**Ladder-climbing snake robot: product brief**

**Who and why**
- A university robotics laboratory studies machines that inspect plant by using the ladders already there.
- It needs a snake robot whose body slides along its own path, weaving between the rungs.

**Volume and maker**
- Two robots a year.
- Built by the laboratory's prototype workshop. One technician assembles with hand tools, and there is no budget for dedicated tooling.

**Where it works**
- Fixed steel ladder: round rungs of 19 mm, 250 mm apart.
- Dry indoor floor. No protection against water or dust is needed.

**Targets**
- Thickness at most 65 mm. Straight length 2.2 to 2.9 m, long enough to keep its rear on the floor and short enough for our bench.
- At most 6 kg without its outside cable, so that one person can lift it.
- Follows a curve of 100 mm radius, up and down as well as sideways.
- Slides along its path at 50 mm/s or more.
- Holds its front 300 mm beyond the last support, level, for as long as needed.
- Passes over the rungs without catching, whether straight or bent.
- May come to rest with its whole weight on one rung.
- Video view forward from the head. No other payload.

**Supply and control**
- 24 V from our 40 A supply. Its breaker opens after 10 s above 15 A, and at once above 30 A.
- The control computer stays outside and speaks RS-485.
- On an emergency stop the robot may go limp. The test area is padded.

**Service**
- One failed joint is exchanged within an hour, without rewiring the rest.

**Cost**
- Bought parts and materials at most €20,000 per robot.

**Design reasoning**

**1. What the ladder asks of a joint**

I plan on 150 g for each 70 mm of body, which is 2.14 kg/m or 21 N/m. A level span of 300 mm then loads its last joint with 21 × 0.3²/2 = 0.95 N·m, without a time limit. Sliding adds friction. My estimate is 2.2 N·m for a moment, still to be tested. For strength I take the whole weight as 57 N, which is 5.8 kg with every print solid.

**2. Single hinges, turned 90° from one to the next**

A two-axis joint at every link would follow curves better. But two servos of 28.5 × 34 mm side by side need a circle of √(57² + 34²) = 66 mm before any wall, and the limit is 65 mm. So each link has one servo, and pitch and yaw alternate. Each joint turns ±90°. Two links then make a quarter turn, so the tightest curve has a radius of 2 × 70/(π/2) = 89 mm.

**3. One bought servo, 36 times**

A purpose-built motor, gearbox and encoder would need its own machined parts and development, which two robots a year cannot repay. I take a bus servo with all of these inside: 24 V, RS-485, 3.3 N·m at stall on 0.7 A. At 0.3 A it gives 3.3 × 0.3/0.7 = 1.4 N·m, which I rate as continuous.

The fastest joint in the gait turns 31° in 0.5 s while the body slides 35 mm. That is 62°/s at 70 mm/s, or 44°/s at the required 50 mm/s. The servo turns at 186°/s unloaded. At 2.2 N·m about a third of that is left, 62°/s.

**4. Pitch, thickness and number of links**

- **Pitch 70 mm.** The servo ends 35.25 mm behind its axis, and the next joint needs 29 mm to turn in. That leaves 5.75 mm for walls and wires. The 100 mm curve would allow 78 mm at most.
- **Diameter 56 mm.** Horn and idler faces stand 19 mm from the centre. With 3.2 mm of cheek and a 2 mm screw head, the head's outer corner lies 26.1 mm out, just under the skin.
- **36 joints.** With solid prints I estimate 5.8 kg. Two more joints, to keep pitch and yaw equal, would pass 6 kg.

**5. Combs, so that a rung cannot drop into a joint**

A ball nose between square shoulders leaves a hollow. A 19 mm rung sinks about 6 mm into it and meets a 68° slope on the way out. A stretched rubber sleeve would hide the hollow, but its outer side must grow by 28 × π/2 = 44 mm at full bend, and every joint would fight it.

So the fork carries teeth that fill the corner, and the next link has slots that let them through:
- Teeth and fins are 2 mm thick and slots 3 mm wide, which leaves 0.5 mm each side.
- Tooth tips fall 2 mm over 7 mm. The rung now sinks about 3 mm and leaves over a slope of about 25°.
- Tips stop 17.5 mm from the axis. At 90° they pass the slot floor, at 16 mm, with 1.5 mm to spare.
- The roots lie 29 mm from the axis, so the links meet at 180° − 2 × atan(28/29) = 92°. That makes a solid stop just past the controller's limit.

**6. A fork held on both sides of the servo**

The fork is screwed to the driven horn and to an idler opposite, so the servo's shaft does not carry the next link alone. Each of the fork's M2 screws clamps a steel sleeve, because a preload through plastic would creep away. I size for 4 N·m, a stalled drive and a fifth more. Six horn sleeves at 8 mm radius take 4/(6 × 0.008) = 83 N each, or 83/(3 × 3.1) = 9 MPa on the plastic. One cheek seats on the horn. The other stands 0.25 mm off the idler, and the sleeves bridge that gap.

**7. A link that opens without freeing its neighbour**

The shells part along the spine, square to the servo's axis. One half runs the full length. The other is split, because its nose lies under the neighbour's cheek and could not lift out. A small nose cap stays there, and a cover carries the fins. The cover lifts off when the joints at both its ends are straight, which bares the plugs and the fuse.

**8. Printed ABS**

There are 70 link shells a year. Even a mould at an assumed €5,000 would add €71 to each in the first year, and there is no tooling budget. Aluminium at the same thickness would add about 3.4 kg. I print ABS with a 1.8 mm skin, each half on its parting face, so that the layers run along fork and fins. Printed holes are not accurate enough for fits: dowel and sleeve holes are drilled, and those that grip are reamed 0.03 mm under size.

**9. Wires through the axis**

A loop outside would catch on the rungs. Each joint has its own lead, which passes through the idler's 9 mm bore and twists ±90° between its plugs. All servos at stall draw 36 × 0.7 = 25.2 A, so the power pair is 1.5 mm² on 30 A contacts. A 1.5 A fuse guards each servo's thin stub and its 3 A pins. The lead wears, so it has a plug at either end and is changed together with the idler and cap threaded on it.

**10. Head and tail**

The head holds a 14 mm camera between foam pads, its lens 0.5 mm behind the front face. The tail holds an FR4 board with clamp diode and buffer capacitors, a ribbed clamp for the 6 mm tether, and a rubber grommet.

**Making**
1. Print the shells, clear the supports and gauge the slots.
2. Drill and ream, then set inserts and dowels.
3. Press the sleeves into bare shells over an anvil, never on a servo: the force would pass through its bearing.
4. Etch and solder the tail board.

**Assembly**
1. Lay board, grommet and tether in the tail shell and clamp the tether. Address and centre each servo, then screw it into its shell.
2. Make up the lead with idler and cap threaded on. Lay it in, fit the nose cap and try the module.
3. Couple the tail board to the tail's own lead and close the tail.
4. With the joint straight, slide the next module's open fork onto the servo of the one behind, and screw it to horn and idler.
5. Couple the lead, fit the cover, sweep the joint and test the bus.
6. Repeat to the head, whose camera is laid in before its shell goes on, and close it.
7. Couple the tether, then store the zero positions with the body straight.

All screws have dry nylon patches, because liquid lockers craze ABS.

**Check against the brief**
- Two a year without tooling: met.
- Thickness: met, 56 mm.
- Length: met, 57 + 35 × 70 + 61.5 = 2,568.5 mm.
- Mass: not shown yet. The plan is 5.4 kg. With solid prints it is 5.8 kg and about 0.1 kg of leads, a thin margin on an estimate, so the first robot is to be weighed before release.
- 100 mm curve: met, 89 mm.
- 50 mm/s: met on joint speed. The friction torque is to be tested, and at 70 mm/s no speed margin is left at 2.2 N·m.
- 300 mm reach: met on torque, 1.0 N·m with solid prints against 1.4. Servo temperature in the closed shell is to be tested.
- No catching: to be tested. The outside of a bend is round, but the inside is a sharp crease.
- Whole weight on one rung: missed in the worst pose. With a joint's axis upright, half the body puts 28 N along it. The servo's bearing is rated for 20 N, and the idler helps only after its play is used up. Before release, a slippery thrust ring must fill the gap between each cheek and the nose it turns over, so that this load passes from shell to shell; its thickness, the friction it adds to the joint and the load still left on the bearing are to be tested. The gap is 0.5 mm at the horn and 0.75 mm at the idler. There the sleeves stand 0.25 mm proud of the cheek and would strike a full ring as the fork slides on, so a way to fit it has to be worked out too. The model below still lacks these rings.
- Forward view: met, the lens lies 0.5 mm behind the open front face.
- Supply: met on running current, 25.2 A at stall and 25.2 × 1.4/3.3 = 10.7 A at rated torque. A full stall trips the breaker after 10 s. The surge into the buffer capacitors at switch-on must still be worked out against the 30 A trip; if it is higher, the tail board needs a soft start.
- RS-485: the servos speak it, but with the computer they make 37 stations, and the standard allows 32 unit loads. The load of their transceivers is to be looked up and summed; above 32 the bus needs a repeater.
- Dry use: met. There are no seals.
- Going limp on a stop: accepted. There are no brakes, so every loss of power drops the body. Padding does not protect a person underneath, so posts with belts close off the floor to 3 m from the ladder on every open side. The body is 2.6 m long, so whatever part of it lets go of the ladder last, the rest lies within that distance. Nobody goes inside the belts during a climb, and the stop button stands outside them.
- One-hour exchange: to be timed. The rest keeps its wiring, as each joint's lead unplugs at both ends. The twisting leads will be the commonest job.
- €20,000: not costed. The servos decide it: at 20,000/36 = €556 each they alone would use it up. Prices for all bought parts and materials must be added up before anything is ordered.

design.py (build123d, millimetres) builds the pieces and their assembly, and ends with product, the parts list, where each made piece names the folder of its shop programs. Its other words: bodies: what moves as one, the first standing still; joins: how the copies of a body hold; joints: a tree, each at 0 in the pose drawn; cables: drawn only; order: each copy with the way it comes from, and how far; show: about six seconds of the product at work; beside: lies by the product; prop: only held or worked on; yearly: how many are made in a year; spec: the ratings, loads, sizes and flows of such a product; drives: what moves each axis; tools: tool points with their payload; balances: it walks, flies, swims or balances. Part 1 of 2:

FILE: design.py
"""Ladder-climbing snake robot: 36 bus servos, alternately pitch and yaw, in printed shells with comb-shaped joints.

Each link has its own frame: the origin on its servo's axis, z along that axis toward the horn, x along the spine toward the tail.
Its fork holds the next servo at x = LINK, with the horn at -y and the idler at +y. The shells part at z = 0.
The shell, on the horn side, runs the link's whole length. The idler side is a nose cap, which lies in the neighbour's fork, and a cover,
which lifts off wherever the body is straight: that bares the link's plugs and fuse, and lets the next link out of the fork.
Each joint has one short lead with a plug at either end, so the body parts into 36 like modules.
"""
import functools
import math

from build123d import *


# Body
LINK = 70
BODY_R = 28
TRAVEL = 90  # each way from straight
WALL = 1.8  # three beads
PLAY = 0.25  # round what lies in a printed pocket
PUSH = 0.1  # a side, where a piece is pushed into place and then screwed
LEAD_IN = 0.4
ROOM_ROUND = 1  # in the hollow between fins and fork
SHELL, COVER = 1, -1  # the horn side and the idler side of a link
FITTING_BEND = 15  # a shell slides onto the horn while the joint is bent no more than this
FAR = 60  # a cut that runs right through

BENDS = (19, 65, 32, -31, -67, 37, 29, -52, -40, -60, -52, 3, 85, 27, -84, 9, 34, -84,
         -15, 30, -31, 42, -18, 1, -9, 55, -15, 40, 7, -33, -14, -61, -67, 43, -15, 48)
JOINTS = len(BENDS)
FLOOR_LINK = 33
FLOOR_AT, FLOOR_TURN = (856, -19, BODY_R), (-32, -24, -31)

# Ladder gait: the joint angles as the body slides on over the rungs, by mm along its own length.
# At rest no joint then holds more than 1.1 N m, and sliding asks up to 2.2 N m for a moment
GAIT_STEP, GAIT_SECONDS = 35, 0.5
GAIT = {
    -210: (-16, 31, 35, -29, -48, 61, -1, 42, 77, 11, -80, -82, 82, -47, -48, 53, 11, -18,
           24, -30, 16, -15, 11, -49, -22, 72, 11, 82, 41, -68, -4, -85, -70, 57, -43, 35),
    -175: (-17, 45, 29, -20, -48, 63, 18, 29, 68, -18, -78, -86, 84, -24, -58, 51, 16, -30,
           18, -26, 13, -11, 13, -42, -19, 74, 8, 75, 35, -64, -10, -82, -68, 46, -56, 47),
    -140: (-14, 58, 23, -14, -47, 65, 34, 3, 60, -48, -74, -85, 82, 4, -64, 46, 32, -43,
           16, -18, 7, -6, 11, -37, -18, 71, 2, 64, 28, -60, -16, -79, -67, 30, -56, 64),
    -105: (-8, 65, 19, -15, -51, 62, 38, -26, 41, -71, -78, -66, 81, 24, -77, 41, 37, -52,
           5, -7, 4, 2, 9, -27, -18, 69, -3, 49, 20, -59, -21, -75, -66, 17, -45, 76),
    -70: (1, 69, 15, -13, -60, 54, 40, -56, 10, -86, -72, -43, 82, 43, -81, 23, 47, -60,
          -8, 3, 1, 10, 5, -19, -26, 62, -6, 37, 18, -53, -24, -70, -67, 16, -28, 76),
    -35: (5, 78, 23, -10, -60, 44, 40, -63, -19, -86, -61, -24, 84, 41, -83, 11, 52, -70,
          -15, 6, -1, 11, -2, -20, -34, 54, -12, 31, 15, -43, -25, -63, -68, 27, -16, 65),
    0: BENDS,
    35: (26, 59, 42, -43, -66, 31, 34, -44, -51, -33, -63, 16, 82, 53, -81, 13, 51, -74,
         -27, 34, -19, 20, -8, -18, -38, 45, -19, 20, 9, -21, -30, -45, -73, 56, -26, 36),
    70: (30, 58, 45, -50, -64, 27, 37, -40, -65, -13, -61, 28, 83, 69, -85, 3, 53, -73,
         -39, 31, -22, 16, -7, -13, -40, 41, -23, 8, -1, -20, -37, -41, -74, 58, -43, 35),
    105: (31, 58, 38, -61, -63, 29, 35, -38, -70, 4, -51, 30, 84, 76, -86, -8, 53, -70,
          -49, 31, -23, 11, -4, -12, -40, 37, -24, 0, -7, -20, -41, -39, -74, 47, -55, 46),
}

# Bus servo, ROBOTIS X430 case and horn faces
SERVO_L, SERVO_W, SERVO_H = 46.5, 28.5, 34
SERVO_NOSE = 11.25  # axis to the near end
SERVO_MID, SERVO_END = SERVO_L / 2 - SERVO_NOSE, SERVO_L - SERVO_NOSE
SERVO_CORNER = 1.5
SIDE_X, SIDE_PITCH, SIDE_Z, SIDE_DEPTH = 32.25, 24, 6, 3  # M2.5 on 24 x 12
SIDE_ROWS = (SIDE_X - SIDE_PITCH, SIDE_X)
HORN_D, HORN_T, HORN_FACE = 20.5, 2, 19  # horn and idler alike; their M2 holes take 2 mm of screw at most
HORN_PCD, HORN_HOLES = 16, 8
HORN_GAP, HORN_EDGE, HORN_RELIEF = 0.1, 0.3, 0.3  # axial play, the chamfer of the rim, and the gap behind it
BOSS_D, BOSS_H = 8, 2  # the horn's centring boss
SHAFT_D, SHAFT_L = 8, 9
RUN, GRIP = 0.05, 0.06  # running play, and the squeeze on cap and plug
CAP_D, CAP_BORE, CAP_L, CAP_RIM_D, CAP_RIM_T, CAP_ROUND = 10.6, 9, 5, 12.4, 0.8, 0.6
BAY_FROM, BAY_TO, BAY_W, BAY_FLOOR, CHANNEL_W = 11.5, 32, 26, 10, 8.6  # wire bay and channel, open with the servo's own wire cover left off
SOCKET_X, SOCKET_Y = 23, 10
PLUG_L, PLUG_W, PLUG_H, PLUG_OUT, PLUG_KEY = 12, 3.8, 6.5, 1, 0.6  # JST EH, 4 pins at 2.5 mm
PLUG_PITCH = 2.5
SOCKETS = [Location((SOCKET_X, way * SOCKET_Y, -BAY_FLOOR - PLUG_OUT), (0, 0, 90 + 90 * way)) for way in (1, -1)]  # the second stays empty

# Comb
SLOT, FIN, TEETH = 3, 2, 5  # a tooth has 0.5 mm each side, for 0.1 at the screws, 0.1 at the horn and 0.2 in the prints
COMB_PITCH = SLOT + FIN
ROOT_R = BODY_R + 1  # slots and shoulders end here, and meet the neighbour 2 degrees past full travel
LIP_X, LIP_Y = 15, 4.5  # where the shoulder's lip ends over the cheek
LIP_MITRE = (24, 22.5)  # its blunt edge runs on toward this point
RAMP_L, RAMP_DROP = 7, 2  # lips and teeth fall toward their ends, so that a rung rides up them
NOSE_TOP = HORN_FACE - 0.5  # the flats over which the neighbour's cheeks turn
POCKET_TOP = NOSE_TOP - 1.2
ROOF_END, ROOF_STEP = 24, 2.2  # where the pocket's roof steps up into the hollow
CAP_ROOF_END = 16.5  # short of the bus plug
FIN_RAMP = (3, 0.5)  # length and rise of the fins' lead, out of the ball
FLANK = 16  # floor of the slots along the servo
TOOTH_R, TOOTH_TIP, TOOTH_ROUND = BODY_R + 0.5, FLANK + 1.5, 1

# Fork
SLEEVE_D, SLEEVE_BORE, SLEEVE_L = 3, 2.2, 3.2  # each screw clamps a sleeve onto horn or idler, metal on metal
SLEEVE_SINK, FORK_SINK = 3.2, 4.8  # the mouth of its hole
CHEEK_SEAT = HORN_FACE + SLEEVE_L
IDLER_CHEEK = HORN_FACE + PLAY  # the other cheek seats on the horn; here the sleeves bridge the gap
CHEEK_R = 19.5  # leaves a blunt rim
CHEEK_ROOM = CHEEK_R + 2  # the square foot of the shoulder that it turns under
RECESS_D = 21
CHEEK_HOLLOW = 13  # the cheeks are hollow up to this far from the axis
WAY_ROOF, WAY_W, WAY_ROUND = 25.6, 8.6, 1.5  # wire way in the idler cheek, and the round that the lead turns on
HORN_SCREWS = (45, 90, 135)  # degrees from the cheek's tip, in each shell
IDLER_SCREWS = (45, 90)  # clear of the wire way
FORK_SCREWS = len(HORN_SCREWS) + len(IDLER_SCREWS)

# Fastening; every screw is locked by a dry nylon patch, as liquid lockers craze ABS
M2, M25 = 2, 2.5
M2_CLEAR, M2_SINK, M25_CLEAR, M25_SINK = 2.4, 4.4, 2.7, 5.2
HORN_SCREW_L, SIDE_SCREW_L, CLOSE_SCREW_L = 5, 10, 12
PRESS, SLIP = 0.03, 0.1  # reamed holes lie so much under what is pressed in, drilled ones so much over what slips in
SIDE_SEAT = SERVO_W / 2 + SIDE_SCREW_L - 2.5
CLOSE_SEAT = 8.5
NOTCH_Z, TAIL_NOTCH_Z = 15.5, 11.5  # beyond this a closing screw's counterbore opens outward, so that it leaves no thin lip
INSERT_D, INSERT_L, INSERT_HOLE = 3, 4, 5.5
DOWEL_D, DOWEL_L, DOWEL_HOLE, DOWEL_Y = 2, 6, 3.1, 17.2
PILLAR_D = 7.2
PAD_L, PAD_H = 10, 10.5  # the pads that the side screws draw onto the servo
PADS = (SIDE_ROWS[0], SERVO_END - PAD_L / 2)
SINK_WALL = 1.2  # two beads between a rear screw's counterbore and the leads
SEAM_X, LAP_Y = PADS[0] - PAD_L / 2, 19.6  # the nose cap ends ahead of the fins, and the cover's arms lap over its pads
STOP_T, STOP_H = 3.6, 13.5  # the shell's rib behind the servo
NOSE_RIBS = (-7, SEAM_X - WALL / 2)  # across the nose, beside the servo
NOSE_SCREW, WAIST_SCREW = (-15.25, 0), (41, -20)
DOME_SCREWS = ((42.5, -20), (42.5, 20))
LINK_SCREWS = (NOSE_SCREW, WAIST_SCREW)
TAIL_SCREWS = (NOSE_SCREW, *DOME_SCREWS)
HEAD_SCREWS = ((27, -15), (27, 15))
FRONT_DOWELS, REAR_DOWELS = (((x, DOWEL_Y), (x, -DOWEL_Y)) for x in SIDE_ROWS)  # for the nose cap, and for the cover
LINK_DOWELS = FRONT_DOWELS + REAR_DOWELS
HEAD_DOWELS = ((21, -12), (21, 12))

# Head
HEAD_DOME = 40  # centre of the dome
HEAD_FACE = 13
CAMERA_X, CAMERA_W, CAMERA_L, LENS_D, LENS_L = 22, 14, 8, 10, 8.5
GLASS_D, GLASS_T, BEZEL = 8, 1, 0.5
CRADLE_H, CAMERA_PLAY, CAMERA_WIRE_D = 9.5, 0.6, 9
FOAM_T, FOAM_SQUEEZED, FOAM_L, FOAM_W = 1, 0.7, 7, 12

# Tail
TAIL_DOME = 33  # centre of the dome
TAIL_FACE = 59.5
TETHER_D = 6
GROMMET_HOLE, GROMMET_BORE, GROMMET_T, GROMMET_D, GROMMET_RIM = 10, 7, 1.5, 14, 2  # grommet for a 10 mm hole in a 1.5 mm panel
BOARD_X, BOARD_T, BOARD_R, BOARD_W, BOARD_FOOT, BOARD_GRIP = 37.2, 1.6, 25.1, 35, 14, 1.5  # the leads pass under its foot
CLAMP_X, CLAMP_L, CLAMP_Y, CLAMP_GAP = 51.3, 8.6, 6.5, 0.6  # the bar stands off its saddle, so the screws squeeze the jacket
CLAMP_RIBS, CLAMP_RIB_W, CLAMP_BITE = 3, 1.2, 0.5
CLAMP_SCREWS = ((CLAMP_X, -CLAMP_Y), (CLAMP_X, CLAMP_Y))

# Harness
VOLTS, STALL_AMPS, TRIP_AMPS = 24, 0.7, 30  # the rail, one stalled servo, and the supply's breaker
CORE_D = 2.2  # 1.5 mm2 of 0.05 mm strands in ETFE
LEADS = {"signal": (1.8, -2.2), "minus": (CORE_D, -0.1), "plus": (CORE_D, 2.2)}  # thickness, lane through the idler; the signal lead is two twisted pairs
LEAD_FINISH = {"signal": "grey rubber", "minus": "black rubber", "plus": "red rubber"}
STUB_D = 1  # 26 AWG, from a joint plug to its servo
MATE_W, MATE_T, MATE_L, MATE_CORNER = 14.6, 5.5, 11.5, 1.5  # each half of a joint's connector, with its potted back
MATE_NOSE, MATE_WALL = 5, 0.7
MATE_X, MATE_Z = 31.6, -20.1
MATE = Location((MATE_X, 0, MATE_Z), (90, 0, 0))  # the pair lies across the servo's back, under the cover
MATE_TOP, MATE_SIDE = MATE_Z + MATE_T / 2, MATE_X + MATE_W / 2
HEAD_MATE_X, HEAD_MATE_Z = 35.7, -10
HEAD_MATE = Location((HEAD_MATE_X, 0, HEAD_MATE_Z), (90, 0, 90))  # on edge, behind the camera
FUSE_D, FUSE_L = 3, 8
FUSE = Plane((29.5, -0.5, -15), z_dir=(0, 1, 0))  # in the servo's bay
HEAD_FUSE = Plane((HEAD_MATE_X, -15, 2), z_dir=(0, 0, 1))
CROSS_Z, CROSS_R, CROSS_TURN = 17.8, 10, 70  # a lead crosses the joint's axis here, between two bends of this radius and angle
BAY_WAY = {"signal": ((28.5, -10.5, MATE_TOP), (19, -5, -13)),  # from the plug to the idler
           "minus": ((28.5, -8, MATE_TOP), (19.5, -3, -13.5)),
           "plus": ((26.5, -4.5, MATE_TOP), (21.5, -1.5, -15))}
CORNER_WAY = {"signal": ((50, 23, -5.5), (43, 19.5, -11), (37.5, MATE_L, -19.5)),  # from the cheek to the socket, behind the cover's pad
              "minus": ((48.5, 24, -4), (41, 21, -11), (37.5, 16.5, -17), (36, MATE_L, -21.5)),
              "plus": ((51.5, 23.5, 0.5), (43, 20, -5.5), (36.5, 13, -16.5), (35, MATE_L, -19))}
HEAD_WAY = {"signal": ((49.5, 23, -4.5), (40.5, 17, -10.5), (HEAD_MATE_X, MATE_L, -15)),
            "minus": ((49, 23, -2), (40.5, 17.5, -6.5), (HEAD_MATE_X, MATE_L, -10.5)),
            "plus": ((49, 23, 0.5), (40.5, 17.5, -2.5), (HEAD_MATE_X, MATE_L, -5))}
TAIL_WAY = {"signal": ((48.5, 11, -13.5), (MATE_SIDE, 10, -20)),  # from the board to the socket
            "minus": ((46, 5.5, -13.5), (MATE_SIDE, 8, -20.5)),
            "plus": ((49.5, 0.5, -16.5), (MATE_SIDE, 5.5, -20))}
BUS_PINS = [(SOCKET_X + way * PLUG_PITCH / 2, SOCKET_Y, -BAY_FLOOR - PLUG_OUT) for way in (1, -1)]
STUB_WAY = (((31, -10.5, MATE_TOP), (30, -7.5, -15.5)),  # plus to the fuse, on from there, and the three other wires
            ((26.5, 9, -15), BUS_PINS[0]),
            ((28.5, -5.5, MATE_TOP), (27.5, -2.5, -16.5), (23.5, 7, -16), BUS_PINS[1]))
HEAD_STUB_WAY = (((35, -MATE_L, -12), (35.5, -14, -7)),
                 ((37.5, -9, 16), (37.5, 0, 7), (CAMERA_X + CAMERA_L, 2, 2.5)),
                 ((37, -6, HEAD_MATE_Z + MATE_W / 2), (34.5, -2, 1), (CAMERA_X + CAMERA_L, -0.5, 2.5)))
BODY_LANDS = {"signal": (11, -6), "minus": (2.7, -7), "plus": (-2.7, -7)}  # on the tail board
TETHER_LANDS = {"signal": (0, 3.5), "minus": (2.7, -1), "plus": (-2.7, -1)}
POWER_HOLE = 1.9  # for 1.5 mm2
CORE_SPREAD = 0.4  # where the cores lie in the jacket, as a share of their lands' places

# In-line connector on the tether
COUPLER_AT, COUPLER_TURN = (1252, -144), -7
COUPLER_D, COUPLER_BODY_D, COUPLER_L, COUPLER_RING = 24, 21, 50, 14
COUPLER_FLUTES, INSERT_NOSE_D = 16, 14
SADDLE_W, SADDLE_L, SADDLE_T, SADDLE_D = 27, 8, 8, 16
BOOT_D, BOOT_L = 9, 55
TETHER_ARC = ((96, 14, 7), (112, 62, 23))  # behind the tail, in its frame
TETHER_FALL = ((1095, -86, 90), (1111, -111, 38))
TETHER_ON = ((1420, -146, TETHER_D / 2), (1540, -95, TETHER_D / 2))  # toward the supply and the computer

# The ladder that it climbs
RUNG_RISE, RUNG_D, RUNGS = 250, 19, 4
RAIL_SPAN, RAIL_D, RAIL_H = 610, 32, 1100

LOW = (Align.CENTER, Align.CENTER, Align.MIN)
HIGH = (Align.CENTER, Align.CENTER, Align.MAX)
FORK = Location((LINK, 0, 0), (90, 0, 0))  # the next servo's frame with its joint straight
COMB_LAYERS = [(k - TEETH // 2) * COMB_PITCH for k in range(TEETH)]


# Bodies and cuts that the shells share

@functools.cache
def capsule(front, back, radius, side):
    """Half of a tube with a ball at each end; half a ball if they lie together."""
    with BuildPart() as body:
        with BuildSketch():
            with Locations(((front + back) / 2, 0)):
                if back > front:
                    SlotCenterToCenter(back - front, 2 * radius)
                else:
                    Circle(radius)
            split(bisect_by=Plane.XZ, keep=Keep.BOTTOM)
        revolve(axis=Axis.X, revolution_arc=180 * side)
    return body.part


@functools.cache
def fin_slots():
    """The slots between the fins, down to the servo's flanks."""
    with BuildPart() as slots:
        with BuildSketch(*[Plane.XY.offset(z - SLOT / 2) for z in COMB_LAYERS]):
            Rectangle(2 * FAR, 2 * FAR)
            Rectangle(2 * FAR, 2 * FLANK, mode=Mode.SUBTRACT)
        extrude(amount=SLOT)
        Cylinder(ROOT_R, 2 * FAR, rotation=(90, 0, 0), mode=Mode.INTERSECT)
    return slots.part


@functools.cache
def lip_cut(side):
    """Ramps and blunts the shoulder's lip over the neighbour's cheek."""
    with BuildPart() as cut:
        with BuildSketch():
            Polygon((LIP_X - RAMP_L, BODY_R - 2 * RAMP_DROP), (LIP_X + 2 * RAMP_L, BODY_R + RAMP_DROP), (LIP_X - RAMP_L, BODY_R + RAMP_DROP), align=None)
        revolve(axis=Axis.X, revolution_arc=180 * side)
        Box(2 * FAR, 2 * FAR, 2 * NOSE_TOP, mode=Mode.SUBTRACT)
        with BuildSketch(Plane.XY.offset(side * NOSE_TOP)):
            Polygon((0, 0), (LIP_X, 0), (LIP_X, LIP_Y), LIP_MITRE, (0, LIP_MITRE[1]), align=None)
            mirror(about=Plane.XZ)
        extrude(amount=BODY_R, dir=(0, 0, side))
    return cut.part


@functools.cache
def finned_half(back, side):
    """Half a link with its nose hollowed: ball, fins, shoulders and the tube behind them."""
    start = SEAM_X + PLAY
    with BuildPart() as half:
        with BuildSketch():
            with BuildLine():
                Polyline((back + BODY_R, 0), (start, 0), (start, BODY_R - FIN_RAMP[1]), (start + FIN_RAMP[0], BODY_R), (back, BODY_R))
                RadiusArc((back, BODY_R), (back + BODY_R, 0), BODY_R)
            make_face()
        revolve(axis=Axis.X, revolution_arc=180 * side)
        add(fin_slots(), mode=Mode.SUBTRACT)
        add(capsule(0, 0, BODY_R, side))
        with BuildSketch(Plane.XZ):  # the neighbour's cheeks turn here
            Circle(ROOT_R)
            Rectangle(2 * CHEEK_ROOM, 2 * FAR, mode=Mode.INTERSECT)
            Rectangle(2 * FAR, 2 * NOSE_TOP, mode=Mode.SUBTRACT)
        extrude(amount=FAR, both=True, mode=Mode.SUBTRACT)
        add(lip_cut(side), mode=Mode.SUBTRACT)
        add(nose_room(side), mode=Mode.SUBTRACT)
    return half.part


@functools.cache
def cap_outline(play, lap, roof_end):
    """What belongs to the nose cap: the front of the ball, the front pads and the roof between them."""
    with BuildPart() as outline:
        with BuildSketch():
            for end, half_width in ((SEAM_X + play, FAR), (SEAM_X + PAD_L + play, LAP_Y + lap), (roof_end, SERVO_W / 2 + play)):
                with Locations((end, 0)):
                    Rectangle(FAR, 2 * half_width, align=(Align.MAX, Align.CENTER))
        extrude(amount=HORN_FACE, both=True)
    return outline.part


@functools.cache
def shell_blank(back, side):
    """A shell with its whole nose, or a cover, which carries the fins and keeps clear of the neighbour's cheek."""
    with BuildPart() as blank:
        add(finned_half(back, side))
        if side == COVER:
            add(cap_outline(PLAY, PUSH, CHEEK_R + 2 * PLAY), mode=Mode.SUBTRACT)
    return blank.part


@functools.cache
def pillars(spots):
    """A pillar round each closing screw, webbed out to the wall."""
    with BuildPart() as posts:
        with BuildSketch():
            for x, y in spots:
                SlotCenterPoint((x, y + math.copysign(BODY_R, y)) if y else (x - BODY_R, y), (x, y), PILLAR_D)
        extrude(amount=FAR, both=True)
    return posts.part


@functools.cache
def nose_room(side):
    """The hollow of the ball nose, less its ribs, front pads and pillar."""
    with BuildPart() as room:
        add(capsule(0, 0, BODY_R - WALL, side))
        Box(2 * FAR, 2 * FAR, 2 * POCKET_TOP, mode=Mode.INTERSECT)
        with Locations(*[(x, 0, 0) for x in NOSE_RIBS]):
            Box(WALL, 2 * FAR, 2 * FAR, mode=Mode.SUBTRACT)
        with Locations((PADS[0], 0, 0)):
            Box(PAD_L, 2 * FAR, 2 * FAR, mode=Mode.SUBTRACT)
        add(pillars((NOSE_SCREW,)), mode=Mode.SUBTRACT)
    return room.part


@functools.cache
def waist_room(back, side):
    """The hollow behind the fins and the lip's ramp, less the rear pads and the walls behind their counterbores."""
    with BuildPart() as room:
        add(capsule(0, back, BODY_R - WALL, side))
        split(bisect_by=Plane.YZ.offset(LIP_X - WALL), keep=Keep.TOP)
        Cylinder(ROOT_R + WALL, 2 * FAR, rotation=(90, 0, 0), mode=Mode.SUBTRACT)
        fillet(room.edges().filter_by(lambda edge: edge.geom_type in (GeomType.BSPLINE, GeomType.ELLIPSE)), ROOM_ROUND)
        split(bisect_by=Plane.YZ.offset(LIP_X + RAMP_L), keep=Keep.TOP)
        with Locations((PADS[1], 0, 0)):
            Box(PAD_L, 2 * FAR, 2 * PAD_H, mode=Mode.SUBTRACT)
        with Locations(*[(SIDE_X, way * (SIDE_SEAT - SINK_WALL + FAR / 2), 0) for way in (1, -1)]):
            Box(M25_SINK + 2 * SINK_WALL, FAR, 2 * PAD_H, mode=Mode.SUBTRACT)
    return room.part


@functools.cache
def fork_wall():
    """What stays solid at a fork: the wall behind the teeth, the cheeks' inner walls and their ends."""
    with BuildPart() as wall:
        with BuildSketch():
            with Locations((LINK, 0)):
                Circle(ROOT_R + WALL)
                Rectangle(2 * FAR, 2 * (HORN_FACE + WALL), mode=Mode.INTERSECT)
            with Locations((LINK - CHEEK_HOLLOW, 0)):
                Rectangle(FAR, 2 * FAR, align=(Align.MIN, Align.CENTER))
        extrude(amount=FAR, both=True)
    return wall.part


def up_to_fork(hollow):
    """Ends a hollow at the fork's wall, and rounds the wedge that this leaves under the skin."""
    with BuildPart() as room:
        add(hollow)
        add(fork_wall(), mode=Mode.SUBTRACT)
        fillet(room.edges(Select.NEW).filter_by(lambda edge: abs(edge.center().Z) > BODY_R / 2), ROOM_ROUND)
    return room.part


@functools.cache
def servo_pocket():
    """The servo's pocket with its lead-in, the windows for horn and idler, and the side screws' holes."""
    with BuildPart() as pocket:
        with Locations((SERVO_MID, 0, 0)):
            Box(SERVO_L + 2 * PLAY, SERVO_W + 2 * PLAY, 2 * POCKET_TOP)
        with Locations((ROOF_END, 0, 0)):
            Box(SERVO_END - ROOF_END, SERVO_W + 2 * PLAY, 2 * (POCKET_TOP + ROOF_STEP), align=(Align.MIN, Align.CENTER, Align.CENTER))
        with Locations(*[(x, way * ((SERVO_W + WALL) / 2 + PUSH), 0) for x in PADS for way in (1, -1)]):
            Box(PAD_L, WALL, 2 * PAD_H, mode=Mode.SUBTRACT)
        with BuildSketch():
            with Locations((SERVO_MID, 0)):
                Rectangle(SERVO_L + 2 * (PLAY + LEAD_IN), SERVO_W + 2 * (PLAY + LEAD_IN))
        extrude(amount=2 * LEAD_IN, both=True, taper=45)
        Cylinder(HORN_D / 2 + 2 * PLAY, 2 * HORN_FACE)
        with Locations(*side_screws(SHELL), *side_screws(COVER)):
            Cylinder(M25_SINK / 2, BODY_R, align=LOW)
            Cylinder(M25_CLEAR / 2, SIDE_SCREW_L, align=HIGH)
    return pocket.part


@functools.cache
def comb_teeth():
    """The fork's teeth, with ramped and rounded tips, clear of the next link's nose and flanks."""
    tip = LINK - TOOTH_TIP
    with BuildPart() as teeth:
        with BuildSketch() as profile:
            Polygon((tip - 2 * RAMP_L, 0), (tip, 0), (tip, BODY_R - RAMP_DROP), (tip - 2 * RAMP_L, BODY_R + RAMP_DROP), align=None)
            fillet(profile.vertices().group_by(Axis.X)[-1].sort_by(Axis.Y)[-1], TOOTH_ROUND)
        revolve(axis=Axis.X)
        with BuildSketch():
            with Locations(*[(LINK, y) for y in COMB_LAYERS]):
                Rectangle(2 * FAR, FIN)
        extrude(amount=FAR, both=True, mode=Mode.INTERSECT)
        with Locations(FORK):
            Sphere(TOOTH_R, mode=Mode.SUBTRACT)
    return teeth.part


@functools.cache
def wire_way():
    """From the idler's bore into the hollow of the cheek, over a round."""
    bore, floor = CAP_BORE / 2, HORN_FACE + WALL
    with BuildPart() as way:
        with BuildSketch() as profile:
            with Locations((LINK, 0)):
                Polygon((0, 0), (0, WAY_ROOF), (-CHEEK_HOLLOW, WAY_ROOF), (-CHEEK_HOLLOW, floor), (-bore, floor), (-bore, 0), align=None)
            fillet(profile.vertices().sort_by_distance((LINK - bore, floor, 0))[0], WAY_ROUND)
        extrude(amount=WAY_W / 2, both=True)
        with Locations(FORK):
            Cylinder(bore, WAY_ROOF, align=HIGH)
    return way.part


@functools.cache
def fork_gap():
    """The gap between the cheeks with its lead-in, the horn's recess and pilot bore, the wire way and the sleeves' holes."""
    with BuildPart() as gap:
        with Locations((LINK, 0, 0)):
            Cylinder(ROOT_R, 2 * FAR)
        with BuildSketch(Plane.XZ.offset(HORN_FACE), Plane.XZ.offset(-IDLER_CHEEK - BODY_R)):  # the cheeks
            SlotCenterPoint((LINK / 2, 0), (LINK, 0), 2 * CHEEK_R)
        extrude(amount=BODY_R, mode=Mode.SUBTRACT)
        add(comb_teeth(), mode=Mode.SUBTRACT)
        with BuildSketch(Plane.YZ.offset(LINK - RECESS_D / 2 - WALL)):
            with Locations((LEAD_IN - HORN_FACE, 0), (IDLER_CHEEK - LEAD_IN, 0)):
                RegularPolygon(2 * LEAD_IN, 4)
        extrude(amount=FAR)
        with Locations(FORK):
            Cylinder(BOSS_D / 2 + PUSH, BODY_R, align=LOW)
        with Locations(FORK * Location((0, 0, CHEEK_SEAT))):
            Cylinder(RECESS_D / 2, BODY_R, align=LOW)
        add(wire_way())
        with Locations(*fork_screws(SHELL), *fork_screws(COVER)):
            Cylinder(FORK_SINK / 2, BODY_R, align=LOW)
            Cylinder((SLEEVE_D - PRESS) / 2, HORN_SCREW_L, align=HIGH)
            Cone(SLEEVE_BORE / 2, SLEEVE_SINK / 2, (SLEEVE_SINK - SLEEVE_BORE) / 2, align=HIGH)
    return gap.part


def dowel_bore(side):
    """A dowel is pressed into the shell, and slips into cover or cap."""
    return DOWEL_D - PRESS if side == SHELL else DOWEL_D + SLIP


@functools.cache
def closing_holes(screws, dowels, side):
    """Sunk screw holes on the cover's side, holes for the inserts on the shell's, and the dowels' holes in both."""
    with BuildPart() as holes:
        if side == COVER:
            with Locations(*closing_screws(screws)):
                Cylinder(M2_SINK / 2, BODY_R, align=LOW)
                Cylinder(M2_CLEAR / 2, CLOSE_SCREW_L, align=HIGH)
        else:
            with Locations(*screws):
                Cylinder(INSERT_D / 2, INSERT_HOLE, align=LOW)
        for spot in dowels:
            with Locations(spot):
                Cylinder(dowel_bore(side) / 2, 2 * DOWEL_HOLE)
    return holes.part


def notches(spots, centre, depth):
    """Open the counterbores away from the point `centre` on the spine."""
    with BuildPart() as cuts:
        with BuildSketch(Plane.XY.offset(-depth)):
            for spot in map(Vector, spots):
                SlotCenterPoint(spot + (spot - Vector(centre, 0)).normalized() * M2_SINK, spot, M2_SINK)
        extrude(amount=-BODY_R)
    return cuts.part


@functools.cache
def tether_groove():
    """The tether's groove in saddle and clamp, with ribs that bite into the jacket."""
    with BuildPart() as groove:
        Cylinder(TETHER_D / 2, CLAMP_L, rotation=(0, 90, 0))
        with GridLocations(CLAMP_L / CLAMP_RIBS, 0, CLAMP_RIBS, 1):
            Box(CLAMP_RIB_W, FAR, FAR, mode=Mode.SUBTRACT)
        Cylinder(TETHER_D / 2 - CLAMP_BITE, CLAMP_L, rotation=(0, 90, 0))
    return groove.part


def closing_screws(spots):
    """Seats of the screws that go in from the cover's side."""
    return [Location((x, y, -CLOSE_SEAT), (180, 0, 0)) for x, y in spots]


def side_screws(side):
    """Seats of the four screws that hold the servo in one half of the link."""
    return [Location((x, way * SIDE_SEAT, side * SIDE_Z), (-90 * way, 0, 0)) for way in (-1, 1) for x in SIDE_ROWS]


def fork_screws(side):
    """Seats of the screws that hold one shell on the next horn and idler."""
    return [FORK * Rotation(0, 0, side * angle) * Location((HORN_PCD / 2, 0, way * CHEEK_SEAT), (90 - 90 * way, 0, 0))
            for way, angles in ((1, HORN_SCREWS), (-1, IDLER_SCREWS)) for angle in angles]


# Printed pieces

def link_shell(side):
    with BuildPart() as room:
        add(up_to_fork(waist_room(LINK, side)))
        add(pillars(LINK_SCREWS), mode=Mode.SUBTRACT)
        if side == SHELL:
            Box(2 * LINK, STOP_T, 2 * STOP_H, mode=Mode.SUBTRACT)
    with BuildPart() as shell:
        add(shell_blank(LINK, side))
        add(room.part, mode=Mode.SUBTRACT)
        add(servo_pocket(), mode=Mode.SUBTRACT)
        add(fork_gap(), mode=Mode.SUBTRACT)
        add(closing_holes(LINK_SCREWS, LINK_DOWELS, side), mode=Mode.SUBTRACT)
        if side == COVER:
            add(notches([WAIST_SCREW], WAIST_SCREW[0], NOTCH_Z), mode=Mode.SUBTRACT)
    return shell.part


def head_shell(side):
    with BuildPart() as room:
        add(up_to_fork(capsule(HEAD_DOME, LINK, BODY_R - WALL, side)))
        add(pillars(HEAD_SCREWS), mode=Mode.SUBTRACT)
        with Locations((CAMERA_X + CAMERA_L + CAMERA_PLAY / 2 + WALL, 0, 0)):  # the camera's cradle
            Box(FAR, 2 * FAR, 2 * CRADLE_H, align=(Align.MAX, Align.CENTER, Align.CENTER), mode=Mode.SUBTRACT)
    with BuildPart() as shell:
        add(capsule(HEAD_DOME, LINK, BODY_R, side))
        split(bisect_by=Plane.YZ.offset(HEAD_FACE), keep=Keep.TOP)
        add(room.part, mode=Mode.SUBTRACT)
        add(fork_gap(), mode=Mode.SUBTRACT)
        with Locations((CAMERA_X + CAMERA_L / 2, 0, 0)):
            Box(CAMERA_L + CAMERA_PLAY, CAMERA_W + CAMERA_PLAY, CAMERA_W + 2 * FOAM_SQUEEZED, mode=Mode.SUBTRACT)
        with BuildSketch():
            with Locations((CAMERA_X + CAMERA_L / 2, 0)):
                Rectangle(CAMERA_L + CAMERA_PLAY + 2 * LEAD_IN, CAMERA_W + CAMERA_PLAY + 2 * LEAD_IN)
        extrude(amount=2 * LEAD_IN, both=True, taper=45, mode=Mode.SUBTRACT)
        with Locations(Plane.YZ.offset(CAMERA_X + CAMERA_L / 2)):
            Cylinder(LENS_D / 2 + PLAY, FAR, align=HIGH, mode=Mode.SUBTRACT)
            Cylinder(CAMERA_WIRE_D / 2, CAMERA_L, align=LOW, mode=Mode.SUBTRACT)
        add(closing_holes(HEAD_SCREWS, HEAD_DOWELS, side), mode=Mode.SUBTRACT)
        if side == COVER:
            add(notches(HEAD_SCREWS, HEAD_DOME, NOTCH_Z), mode=Mode.SUBTRACT)
    return shell.part


def tail_shell(side):
    with BuildPart() as room:
        add(waist_room(TAIL_DOME, side))
        split(bisect_by=Plane.YZ.offset(TAIL_FACE - GROMMET_T), keep=Keep.BOTTOM)
        add(pillars(TAIL_SCREWS), mode=Mode.SUBTRACT)
        with BuildSketch():  # the posts that the board's edges slide in
            with Locations(*[(SERVO_END, way * (BOARD_W + BODY_R - 2 * BOARD_GRIP) / 2) for way in (1, -1)]):
                Rectangle(PILLAR_D, BODY_R, align=(Align.MIN, Align.CENTER))
        extrude(amount=FAR, both=True, mode=Mode.SUBTRACT)
        if side == SHELL:
            with Locations((CLAMP_X, 0, 0)):  # the tether's saddle
                Box(CLAMP_L, 2 * FAR, FAR, align=LOW, mode=Mode.SUBTRACT)
    with BuildPart() as shell:
        add(shell_blank(TAIL_DOME, side))
        split(bisect_by=Plane.YZ.offset(TAIL_FACE), keep=Keep.BOTTOM)
        add(room.part, mode=Mode.SUBTRACT)
        add(servo_pocket(), mode=Mode.SUBTRACT)
        with BuildSketch(Plane.YZ.offset(BOARD_X - PLAY / 2)):
            add(board_outline(PLAY / 2))
        extrude(amount=BOARD_T + PLAY, mode=Mode.SUBTRACT)
        with Locations(Plane.YZ.offset(TAIL_FACE - GROMMET_T)):
            Cylinder(GROMMET_HOLE / 2, FAR, align=LOW, mode=Mode.SUBTRACT)
            Cylinder(GROMMET_D / 2 + PLAY, GROMMET_RIM + PLAY, align=HIGH, mode=Mode.SUBTRACT)
        add(closing_holes(TAIL_SCREWS, LINK_DOWELS, side), mode=Mode.SUBTRACT)
        if side == COVER:
            add(notches(DOME_SCREWS, TAIL_DOME, TAIL_NOTCH_Z), mode=Mode.SUBTRACT)
        else:
            with Locations((CLAMP_X, 0, 0)):
                add(tether_groove(), mode=Mode.SUBTRACT)
            add(closing_holes(CLAMP_SCREWS, (), side), mode=Mode.SUBTRACT)
    return shell.part


def make_nose_cap():
    """Two dowels place it; its own screw and the servo's two front screws hold it."""
    with BuildPart() as cap:
        add(finned_half(LINK, COVER))
        add(cap_outline(0, 0, CAP_ROOF_END), mode=Mode.INTERSECT)
        add(servo_pocket(), mode=Mode.SUBTRACT)
        add(closing_holes(LINK_SCREWS, LINK_DOWELS, COVER), mode=Mode.SUBTRACT)
    return cap.part


def make_link_cover():
    return link_shell(COVER)


def make_link_shell():
    return link_shell(SHELL)


def make_upper_head_shell():
    return head_shell(SHELL)


def make_lower_head_shell():
    return head_shell(COVER)


def make_tail_cover():
    return tail_shell(COVER)


def make_tail_shell():
    return tail_shell(SHELL)


def make_tether_clamp():
    """A ribbed bar that bears only on the tether's jacket."""
    with BuildPart() as clamp:
        with BuildSketch(Plane.XY.offset(-CLOSE_SEAT)):
            SlotCenterToCenter(2 * CLAMP_Y, CLAMP_L, rotation=90)
            with Locations((0, CLAMP_Y), (0, -CLAMP_Y)):
                Circle(M2_CLEAR / 2, mode=Mode.SUBTRACT)
        extrude(amount=CLOSE_SEAT - CLAMP_GAP)
        add(tether_groove(), mode=Mode.SUBTRACT)
    return clamp.part


@functools.cache
def board_outline(play=0):
    with BuildSketch() as outline:
        Circle(BOARD_R + play)
        with Locations((0, -BOARD_FOOT - play)):
            Rectangle(BOARD_W + 2 * play, FAR, align=(Align.CENTER, Align.MIN), mode=Mode.INTERSECT)
    return outline.sketch


def make_tail_board():
    """Clamp diode and buffer capacitors; it joins the tether's cores to the body's harness."""
    with BuildPart() as board:
        with BuildSketch():
            add(board_outline())
            with Locations(*[lands[lead] for lands in (TETHER_LANDS, BODY_LANDS) for lead in ("plus", "minus")]):
                Circle(POWER_HOLE / 2, mode=Mode.SUBTRACT)
        extrude(amount=BOARD_T)
    return board.part


# Bought pieces

@functools.cache
def plug_outline(grip=0):
    """A JST EH housing seen along its wires, with its polarising rib."""
    with BuildSketch() as outline:
        Rectangle(PLUG_L - grip, PLUG_W - grip)
        with Locations((0, PLUG_W / 2)):
            Rectangle(PLUG_PITCH, 2 * PLUG_KEY)
    return outline.sketch


def make_servo_case():
    with BuildPart() as case:
        with BuildSketch():
            with Locations((SERVO_MID, 0)):
                RectangleRounded(SERVO_L, SERVO_W, SERVO_CORNER)
        extrude(amount=SERVO_H / 2, both=True)
        with Locations((0, 0, HORN_FACE - HORN_T - HORN_RELIEF)):
            Cylinder(HORN_D / 2 + PLAY, HORN_T, align=LOW, mode=Mode.SUBTRACT)
            Cylinder(SHAFT_D / 2, SHAFT_L, align=HIGH, mode=Mode.SUBTRACT)
        with Locations((0, 0, HORN_T + HORN_RELIEF - HORN_FACE)):
            Cylinder(HORN_D / 2 + PLAY, HORN_T, align=HIGH, mode=Mode.SUBTRACT)
        with Locations((0, 0, -BAY_FLOOR)):  # well, channel and bay for the lead
            Cylinder(CAP_BORE / 2, FAR, align=HIGH, mode=Mode.SUBTRACT)
            Box(BAY_FROM, CHANNEL_W, FAR, align=(Align.MIN, Align.CENTER, Align.MAX), mode=Mode.SUBTRACT)
        with Locations((0, 0, CAP_L - HORN_FACE)):
            Cylinder((CAP_D - GRIP) / 2, FAR, align=HIGH, mode=Mode.SUBTRACT)
        with Locations((BAY_FROM, 0, -BAY_FLOOR)):
            Box(BAY_TO - BAY_FROM, BAY_W, FAR, align=(Align.MIN, Align.CENTER, Align.MAX), mode=Mode.SUBTRACT)
        with BuildSketch(*[Plane(place) for place in SOCKETS]):
            add(plug_outline(GRIP))
        extrude(amount=PLUG_H, mode=Mode.SUBTRACT)
        with Locations(*[Location((x, way * SERVO_W / 2, z), (-90 * way, 0, 0))
                         for x in SIDE_ROWS for z in (SIDE_Z, -SIDE_Z) for way in (1, -1)]):
            Hole(M25 / 2, SIDE_DEPTH)
    return case.part


def make_servo_horn():
    with BuildPart() as horn:
        with Locations((0, 0, HORN_FACE)):
            Cylinder(HORN_D / 2, HORN_T, align=HIGH)
            chamfer(horn.edges().filter_by(GeomType.CIRCLE).sort_by(Axis.Z)[-1], HORN_EDGE)
            with PolarLocations(HORN_PCD / 2, HORN_HOLES):
                Hole(M2 / 2, HORN_T)
            Cylinder(BOSS_D / 2, BOSS_H, align=LOW)
            Cylinder(SHAFT_D / 2 - RUN / 2, HORN_T + HORN_RELIEF + SHAFT_L - HORN_GAP, align=HIGH)
        with BuildSketch(Plane.XY.offset(HORN_FACE + BOSS_H)):  # the socket of the centre screw
            RegularPolygon(1, 6, major_radius=False)
        extrude(amount=-BOSS_H, mode=Mode.SUBTRACT)
    return horn.part


def make_idler():
    with BuildPart() as idler:
        with Locations((0, 0, -HORN_FACE)):
            Cylinder(HORN_D / 2, HORN_T, align=LOW)
            chamfer(idler.edges().filter_by(GeomType.CIRCLE).sort_by(Axis.Z)[0], HORN_EDGE)
            Cylinder(CAP_D / 2 + RUN / 2, HORN_T, align=LOW, mode=Mode.SUBTRACT)
            Cylinder(CAP_RIM_D / 2 + PLAY, CAP_RIM_T + 2 * HORN_GAP, align=LOW, mode=Mode.SUBTRACT)
            with PolarLocations(HORN_PCD / 2, HORN_HOLES):
                Cylinder(M2 / 2, HORN_T, align=LOW, mode=Mode.SUBTRACT)
    return idler.part


def make_idler_cap():
    with BuildPart() as cap:
        with Locations((0, 0, HORN_GAP - HORN_FACE)):
            Cylinder(CAP_D / 2, CAP_L - HORN_GAP, align=LOW)
            Cylinder(CAP_RIM_D / 2, CAP_RIM_T, align=LOW)
            Cylinder(CAP_BORE / 2, CAP_L, align=LOW, mode=Mode.SUBTRACT)
        fillet(cap.edges().filter_by(GeomType.CIRCLE).group_by(SortBy.RADIUS)[0], CAP_ROUND)
    return cap.part


def make_bus_plug():
    with BuildPart() as plug:
        extrude(plug_outline(), amount=PLUG_H)
    return plug.part


def make_camera():
    with BuildPart() as camera:
        Box(CAMERA_W, CAMERA_W, CAMERA_L, align=HIGH)
        Cylinder(LENS_D / 2, LENS_L, align=LOW)
        with Locations((0, 0, LENS_L)):
            Hole(GLASS_D / 2 - BEZEL, BEZEL)
        add(make_camera_glass(), mode=Mode.SUBTRACT)
    return camera.part


def make_camera_glass():
    with BuildPart() as glass:
        with Locations((0, 0, LENS_L - BEZEL)):
            Cylinder(GLASS_D / 2, GLASS_T, align=HIGH)
    return glass.part


def make_camera_pad():
    with BuildPart() as pad:
        Box(FOAM_L, FOAM_W, FOAM_T)
    return pad.part


def make_grommet():
    with BuildPart() as grommet:
        with Locations((0, 0, GROMMET_RIM / 2), (0, 0, -GROMMET_T - GROMMET_RIM / 2)):
            Cylinder(GROMMET_D / 2, GROMMET_RIM)
        fillet(grommet.edges().filter_by(GeomType.CIRCLE), 0.4 * GROMMET_RIM)
        Cylinder(GROMMET_HOLE / 2, GROMMET_T, align=HIGH)
        Cylinder(GROMMET_BORE / 2, FAR, mode=Mode.SUBTRACT)
    return grommet.part


@functools.cache
def mate_outline(inset=0):
    """A joint connector seen along its pins; two cut corners key it."""
    with BuildSketch() as outline:
        Rectangle(MATE_W - 2 * inset, MATE_T - 2 * inset)
        chamfer(outline.vertices().group_by(Axis.X)[0], MATE_CORNER - inset / 2)
    return outline.sketch


def make_joint_socket():
    """The live half, from the mating face along -z: housing, contacts and potted back as one solid"""
    with BuildPart() as socket:
        extrude(mate_outline(), amount=-MATE_L)
        extrude(mate_outline(MATE_WALL), amount=MATE_NOSE)
    return socket.part


def make_joint_plug():
    """From the mating face along +z: shroud, pins and potted back as one solid"""
    with BuildPart() as plug:
        extrude(mate_outline(), amount=MATE_L)
        extrude(mate_outline(MATE_WALL), amount=MATE_NOSE, mode=Mode.SUBTRACT)
    return plug.part


def make_lead_fuse():
    """Fuse and insulating sleeve as one solid"""
    with BuildPart() as fuse:
        Cylinder(FUSE_D / 2, FUSE_L)
        fillet(fuse.edges().filter_by(GeomType.CIRCLE), STUB_D / 2)
    return fuse.part


def coupler_half(ring):
    """One half of the round connector, from the mating face along +z: shell, jacket clamp and rubber sleeve as one solid"""
    with BuildPart() as half:
        Cylinder(COUPLER_BODY_D / 2, COUPLER_L - SADDLE_L, align=LOW)
        chamfer(half.edges().filter_by(GeomType.CIRCLE).sort_by(Axis.Z)[-1], 2)
        with Locations((0, 0, COUPLER_L)):
            Cylinder(SADDLE_D / 2, SADDLE_L, align=HIGH)
            with BuildSketch(Plane.XY.offset(COUPLER_L)):
                RectangleRounded(SADDLE_T, SADDLE_W, 2)
            extrude(amount=-SADDLE_L)
            Cone(BOOT_D / 2, BOOT_D / 2 - 0.5, BOOT_L, align=LOW)
        if ring:
            with BuildSketch():
                Circle(COUPLER_D / 2)
                with PolarLocations(COUPLER_D / 2, COUPLER_FLUTES, start_angle=180 / COUPLER_FLUTES):
                    Circle(0.8, mode=Mode.SUBTRACT)
            extrude(amount=COUPLER_RING)
            Cylinder(INSERT_NOSE_D / 2, COUPLER_RING, align=HIGH)
        else:
            Cylinder(COUPLER_D / 2, COUPLER_RING / 2, align=LOW)
            Cylinder(INSERT_NOSE_D / 2, COUPLER_RING, align=LOW, mode=Mode.SUBTRACT)
    return half.part


def make_tether_plug():
    return coupler_half(ring=True)


def make_tether_socket():
    return coupler_half(ring=False)


def cap_screw(d, length):
    """ISO 4762."""
    head, key = {M2: (3.8, 1.5), M25: (4.5, 2)}[d]
    with BuildPart() as screw:
        Cylinder(head / 2, d, align=LOW)
        Cylinder(d / 2, length, align=HIGH)
        with BuildSketch(Plane.XY.offset(d)):
            RegularPolygon(key / 2, 6, major_radius=False)
        extrude(amount=-0.55 * d, mode=Mode.SUBTRACT)
    return screw.part


def make_insert():
    with BuildPart() as insert:
        Cylinder(INSERT_D / 2, INSERT_L, align=HIGH)
        Cylinder(M2 / 2, INSERT_L, align=HIGH, mode=Mode.SUBTRACT)
    return insert.part


def make_fork_sleeve():
    with BuildPart() as sleeve:
        Cylinder(SLEEVE_D / 2, SLEEVE_L, align=HIGH)
        Cylinder(SLEEVE_BORE / 2, SLEEVE_L, align=HIGH, mode=Mode.SUBTRACT)
    return sleeve.part


def make_dowel():
    """ISO 2338, h8."""
    with BuildPart() as dowel:
        Cylinder(DOWEL_D / 2, DOWEL_L, align=LOW)
        chamfer(dowel.edges().filter_by(GeomType.CIRCLE), DOWEL_D / 10)
    return dowel.part


def make_ladder():
    with BuildPart() as ladder:
        with Locations(*[(0, 0, RUNG_RISE * (k + 1)) for k in range(RUNGS)]):
            Cylinder(RUNG_D / 2, RAIL_SPAN, rotation=(90, 0, 0))
        with GridLocations(0, RAIL_SPAN, 1, 2):
            Cylinder(RAIL_D / 2, RAIL_H, align=LOW)
    return ladder.part


# Frames of the links: 0 is the head, JOINTS the tail; link k holds servo k

def link_frames():
    frames = {FLOOR_LINK: Location(FLOOR_AT, FLOOR_TURN)}
    for k in range(FLOOR_LINK + 1, JOINTS + 1):
        frames[k] = frames[k - 1] * FORK * Rotation(0, 0, BENDS[k - 1])
    for k in range(FLOOR_LINK, 0, -1):
        frames[k - 1] = frames[k] * (FORK * Rotation(0, 0, BENDS[k - 1])).inverse()
    return [frames[k] for k in range(JOINTS + 1)]

FRAMES = link_frames()
HEAD, TAIL = FRAMES[0], FRAMES[JOINTS]
COUPLER = Location((*COUPLER_AT, COUPLER_D / 2), (0, 0, COUPLER_TURN))
SERVOS = range(1, JOINTS + 1)
CLOSINGS = [HEAD_SCREWS] + [LINK_SCREWS] * (JOINTS - 1) + [TAIL_SCREWS]
DOWELS = [HEAD_DOWELS] + [LINK_DOWELS] * JOINTS
MATES = [HEAD_MATE] + [MATE] * JOINTS
FUSES = [HEAD_FUSE] + [FUSE] * JOINTS
SIDES = (SHELL, COVER)

if __name__ == "__main__":
    cover, shell_half, nose = make_link_cover(), make_link_shell(), make_nose_cap()
    case, horn, idler, cap, bus_plug = make_servo_case(), make_servo_horn(), make_idler(), make_idler_cap(), make_bus_plug()
    fork_screw, side_screw, closing_screw = cap_screw(M2, HORN_SCREW_L), cap_screw(M25, SIDE_SCREW_L), cap_screw(M2, CLOSE_SCREW_L)
    sleeve, dowel, insert = make_fork_sleeve(), make_dowel(), make_insert()
    plug, socket, fuse, pad = make_joint_plug(), make_joint_socket(), make_lead_fuse(), make_camera_pad()
    eye = HEAD * Location((CAMERA_X, 0, 0), (0, -90, 0))
    assembly = Compound(children=[
        HEAD * make_upper_head_shell(),  # Upper head shell-1
        HEAD * make_lower_head_shell(),  # Lower head shell-1
        eye * make_camera(),  # Camera-1
        eye * make_camera_glass(),  # Camera glass-1
        *[HEAD * Location((CAMERA_X + CAMERA_L / 2, 0, side * (CAMERA_W + FOAM_T) / 2)) * pad for side in SIDES],  # Camera pad
        *[frame * cover for frame in FRAMES[1:-1]],  # Link cover
        *[frame * shell_half for frame in FRAMES[1:-1]],  # Link shell
        *[frame * nose for frame in FRAMES[1:]],  # Nose cap
        *[frame * case for frame in FRAMES[1:]],  # Servo case
        *[frame * FORK * horn for frame in FRAMES[:-1]],  # Servo horn
        *[frame * FORK * idler for frame in FRAMES[:-1]],  # Idler
        *[frame * cap for frame in FRAMES[1:]],  # Idler cap
        *[frame * SOCKETS[0] * bus_plug for frame in FRAMES[1:]],  # Bus plug
        *[frame * place * plug for frame, place in zip(FRAMES, MATES)],  # Joint plug
        *[frame * place * socket for frame, place in zip(FRAMES, MATES)],  # Joint socket
        *[frame * Location(place) * fuse for frame, place in zip(FRAMES, FUSES)],  # Lead fuse
        *[frame * place * sleeve for frame in FRAMES[:-1] for side in SIDES for place in fork_screws(side)],  # Fork sleeve
        *[frame * place * fork_screw for frame in FRAMES[:-1] for side in SIDES for place in fork_screws(side)],  # Fork screw
        *[frame * place * side_screw for frame in FRAMES[1:] for side in SIDES for place in side_screws(side)],  # Servo screw
        *[frame * place * closing_screw for frame, spots in zip(FRAMES, CLOSINGS) for place in closing_screws(spots)],  # Closing screw
        *[frame * Location((*spot, 0), (180, 0, 0)) * insert for frame, spots in zip(FRAMES, CLOSINGS) for spot in spots],  # Insert
        *[frame * Location((x, y, DOWEL_HOLE - DOWEL_L)) * dowel for frame, spots in zip(FRAMES, DOWELS) for x, y in spots],  # Dowel
        TAIL * make_tail_cover(),  # Tail cover-1
        TAIL * make_tail_shell(),  # Tail shell-1
        TAIL * Location(Plane.YZ.offset(BOARD_X)) * make_tail_board(),  # Tail board-1
        TAIL * Location((CLAMP_X, 0, 0)) * make_tether_clamp(),  # Tether clamp-1
        *[TAIL * Location((*spot, 0), (180, 0, 0)) * insert for spot in CLAMP_SCREWS],  # Insert
        *[TAIL * place * closing_screw for place in closing_screws(CLAMP_SCREWS)],  # Closing screw
        TAIL * Location(Plane.YZ.offset(TAIL_FACE)) * make_grommet(),  # Grommet-1
        COUPLER * Rotation(0, -90, 0) * make_tether_plug(),  # Tether plug-1
        COUPLER * Rotation(0, 90, 0) * make_tether_socket(),  # Tether socket-1
        Location() * make_ladder(),  # Ladder-1
    ])


# The product

def point(k, *xyz):
    return list((FRAMES[k] * Location(xyz)).position)


def heading(k, *xyz):
    return list((FRAMES[k] * Location(xyz)).position - FRAMES[k].position)


def body(k):
    return "head" if k == 0 else "tail" if k == JOINTS else f"link {k}"


def joint(k):
    return f"{'pitch' if k % 2 else 'yaw'} {k}"


def copies(piece, before, count):
    return [f"{piece}-{before + n + 1}" for n in range(count)]


def shell(k, side):
    if k == 0:
        return "Upper head shell-1" if side == SHELL else "Lower head shell-1"
    kind = "shell" if side == SHELL else "cover"
    return f"Tail {kind}-1" if k == JOINTS else f"Link {kind}-{k}"


def fork_set(piece, k, side):
    return copies(piece, FORK_SCREWS * (2 * k + SIDES.index(side)), FORK_SCREWS)


def servo_screws_of(k, side):
    count = 2 * len(SIDE_ROWS)
    return copies("Servo screw", count * (2 * (k - 1) + SIDES.index(side)), count)


def set_of(piece, k, spots=CLOSINGS):
    return copies(piece, sum(map(len, spots[:k])), len(spots[k]))


def harness_of(k):
    """Link k's own plug and fuse, and the socket of the lead that comes from behind."""
    return [f"{piece}-{k + 1}" for piece in ("Joint plug", "Joint socket", "Lead fuse")]


CLAMP_INSERTS, CLAMP_BOLTS = (copies(piece, sum(map(len, CLOSINGS)), len(CLAMP_SCREWS)) for piece in ("Insert", "Closing screw"))
CAMERA_PADS = copies("Camera pad", 0, len(SIDES))


def pressed_into(k):
    """What sits in the parting face of link k's shell."""
    return [*set_of("Insert", k), *set_of("Dowel", k, DOWELS), *(CLAMP_INSERTS if k == JOINTS else ())]


def members(k):
    """The copies that move with link k."""
    names = [shell(k, SHELL), shell(k, COVER), *set_of("Closing screw", k), *pressed_into(k), *harness_of(k)]
    if k > 0:
        names += [f"Nose cap-{k}", f"Servo case-{k}", f"Idler cap-{k}", f"Bus plug-{k}", *servo_screws_of(k, SHELL), *servo_screws_of(k, COVER)]
    else:
        names += ["Camera-1", "Camera glass-1", *CAMERA_PADS]
    if k < JOINTS:
        names += [f"Servo horn-{k + 1}", f"Idler-{k + 1}", *(name for piece in ("Fork sleeve", "Fork screw") for side in SIDES for name in fork_set(piece, k, side))]
    else:
        names += ["Tail board-1", "Tether clamp-1", "Grommet-1", *CLAMP_BOLTS]
    return names


def hinge(k):
    on, moves, way = (k - 1, k, 1) if k > FLOOR_LINK else (k, k - 1, -1)
    return {"name": joint(k), "type": "hinge", "on": body(on), "moves": body(moves), "at": point(k, 0, 0, 0), "axis": heading(k, 0, 0, way),
            "range": [-TRAVEL - BENDS[k - 1], TRAVEL - BENDS[k - 1]]}


def put(names, k, *way, travel=40):
    return {"put": names, "from": heading(k, *way), "travel": travel}


def drop(names, k, travel=25):
    """Into the open shell of link k."""
    return put(names, k, 0, 0, COVER, travel=travel)


def screw_steps(names, k):
    """What goes in from -y, then the others from +y."""
    half = (len(names) + 1) // 2
    return [put(names[:half], k, 0, -1, 0, travel=20), put(names[half:], k, 0, 1, 0, travel=20)]


def sleeve_steps(k, side):
    """Into the bare half, flush with the screws' seats, over an anvil that backs the cheek: no press force passes through a servo's bearing."""
    return screw_steps(fork_set("Fork sleeve", k, side), k)


def module_steps(k):
    """A link is built and wired aside in its open shell, and tried there."""
    plug, socket, fuse = harness_of(k)
    steps = [{"put": [shell(k, SHELL)]}, drop(pressed_into(k), k, 10)]
    if k == JOINTS:
        steps += [drop(["Tail board-1"], k, 40), drop(["Grommet-1"], k), drop(["Tether clamp-1"], k), drop(CLAMP_BOLTS, k)]
    else:
        steps += sleeve_steps(k, SHELL)
    if k == 0:
        pads = [put([name], k, 0, 0, side, travel=10) for name, side in zip(CAMERA_PADS, SIDES)]
        steps += [{"group": "camera", "steps": [{"put": ["Camera-1", "Camera glass-1"]}, *pads]}, drop(["@camera"], k)]
    else:
        steps += [drop([f"Servo case-{k}", f"Servo horn-{k}"], k), *screw_steps(servo_screws_of(k, SHELL), k),
                  drop([f"Idler-{k}", f"Idler cap-{k}"], k), drop([f"Bus plug-{k}"], k)]
    steps += [drop([fuse], k), drop([plug, socket], k)]
    if k > 0:
        steps += [drop([f"Nose cap-{k}"], k), drop(set_of("Closing screw", k)[:1], k)]
    return [{"group": body(k), "steps": steps}]


def cover_screw_steps(k):
    if k == 0:
        return [drop(set_of("Closing screw", k), k, 30)]
    return [drop(set_of("Closing screw", k)[1:], k, 30), *screw_steps(servo_screws_of(k, COVER), k)]


def link_steps(k):
    """Link k slides onto the horn of servo k + 1 in two halves, each with its sleeves; the screws then clamp these to horn and idler."""
    first = SHELL if BENDS[k] > 0 else COVER
    cover = {"group": f"{body(k)} cover", "steps": [{"put": [shell(k, COVER)]}, *sleeve_steps(k, COVER)]}
    piece = {SHELL: f"@{body(k)}", COVER: f"@{cover['group']}"}
    step = put([piece[first]], k + 1, 0, first, 0, travel=35)
    if abs(BENDS[k]) > FITTING_BEND:
        step["turn"] = {"at": point(k + 1, 0, 0, 0), "axis": heading(k + 1, 0, 0, 1), "angle": BENDS[k] - first * FITTING_BEND}
    pinned = {side: screw_steps(fork_set("Fork screw", k, side), k) for side in SIDES}
    return [*module_steps(k), cover, step, *pinned[first], put([piece[-first]], k, 0, 0, -first, travel=35), *pinned[-first], *cover_screw_steps(k)]


def tail_steps(k=JOINTS):
    return [*module_steps(k), {"put": [f"@{body(k)}"]}, drop([shell(k, COVER)], k, 35), *cover_screw_steps(k)]


FORWARD, INTO_PLUG = (-1, 0, 0), (0, 0, 1)


def laid(k, spots, first=None, last=None):
    """Points of a cable in link k, each with the way that the cable runs there; a free end runs out on its last arc."""
    spots = [Vector(spot) for spot in spots]
    legs = [(b - a).normalized() for a, b in zip(spots, spots[1:])]
    ways = [(a + b).normalized() for a, b in zip(legs, legs[1:])]
    ends = [Vector(way) if way else 2 * legs[n].dot(ways[n]) * legs[n] - ways[n] for n, way in ((0, first), (-1, last))]
    return [[body(k), point(k, *spot), heading(k, *way.normalized())] for spot, way in zip(spots, [ends[0], *ways, ends[1]])]


def cable(lead, through, d=None):
    return {"d": d or LEADS[lead][0], "finish": LEAD_FINISH[lead], "through": through}


def joint_lead(k, lead):
    """From the plug in link k, in an S through its idler, to the socket in the link before."""
    lane, half, turn = LEADS[lead][1], math.radians(BENDS[k - 1]) / 2, math.radians(CROSS_TURN)
    run, rise = CROSS_R * math.sin(turn), CROSS_R * (1 - math.cos(turn))
    crossing = [body(k), point(k, lane * math.sin(half), lane * math.cos(half), -CROSS_Z),
                heading(k, -math.cos(turn) * math.cos(half), math.cos(turn) * math.sin(half), -math.sin(turn))]
    return cable(lead, [*laid(k, [*BAY_WAY[lead], (run, lane, rise - CROSS_Z)], last=FORWARD), crossing,
                        *laid(k - 1, [(LINK - run, CROSS_Z + rise, lane), *(CORNER_WAY if k > 1 else HEAD_WAY)[lead]], first=FORWARD)])


def tail_lead(lead):
    return cable(lead, laid(JOINTS, [(BOARD_X + BOARD_T, *BODY_LANDS[lead]), *TAIL_WAY[lead]], first=(1, 0, 0)))


def stub(k):
    """From link k's plug to its servo, or to the camera: plus through the fuse, minus and the signals beside it."""
    fuse, (to_fuse, from_fuse, beside) = FUSES[k], STUB_WAY if k else HEAD_STUB_WAY
    ends, into = [fuse.from_local_coords((0, 0, way * FUSE_L / 2)) for way in (-1, 1)], INTO_PLUG if k else FORWARD
    return [cable("plus", laid(k, [*to_fuse, ends[0]], last=fuse.z_dir), STUB_D),
            cable("plus", laid(k, [ends[1], *from_fuse], fuse.z_dir, into), STUB_D),
            cable("signal", laid(k, beside, last=into), STUB_D)]
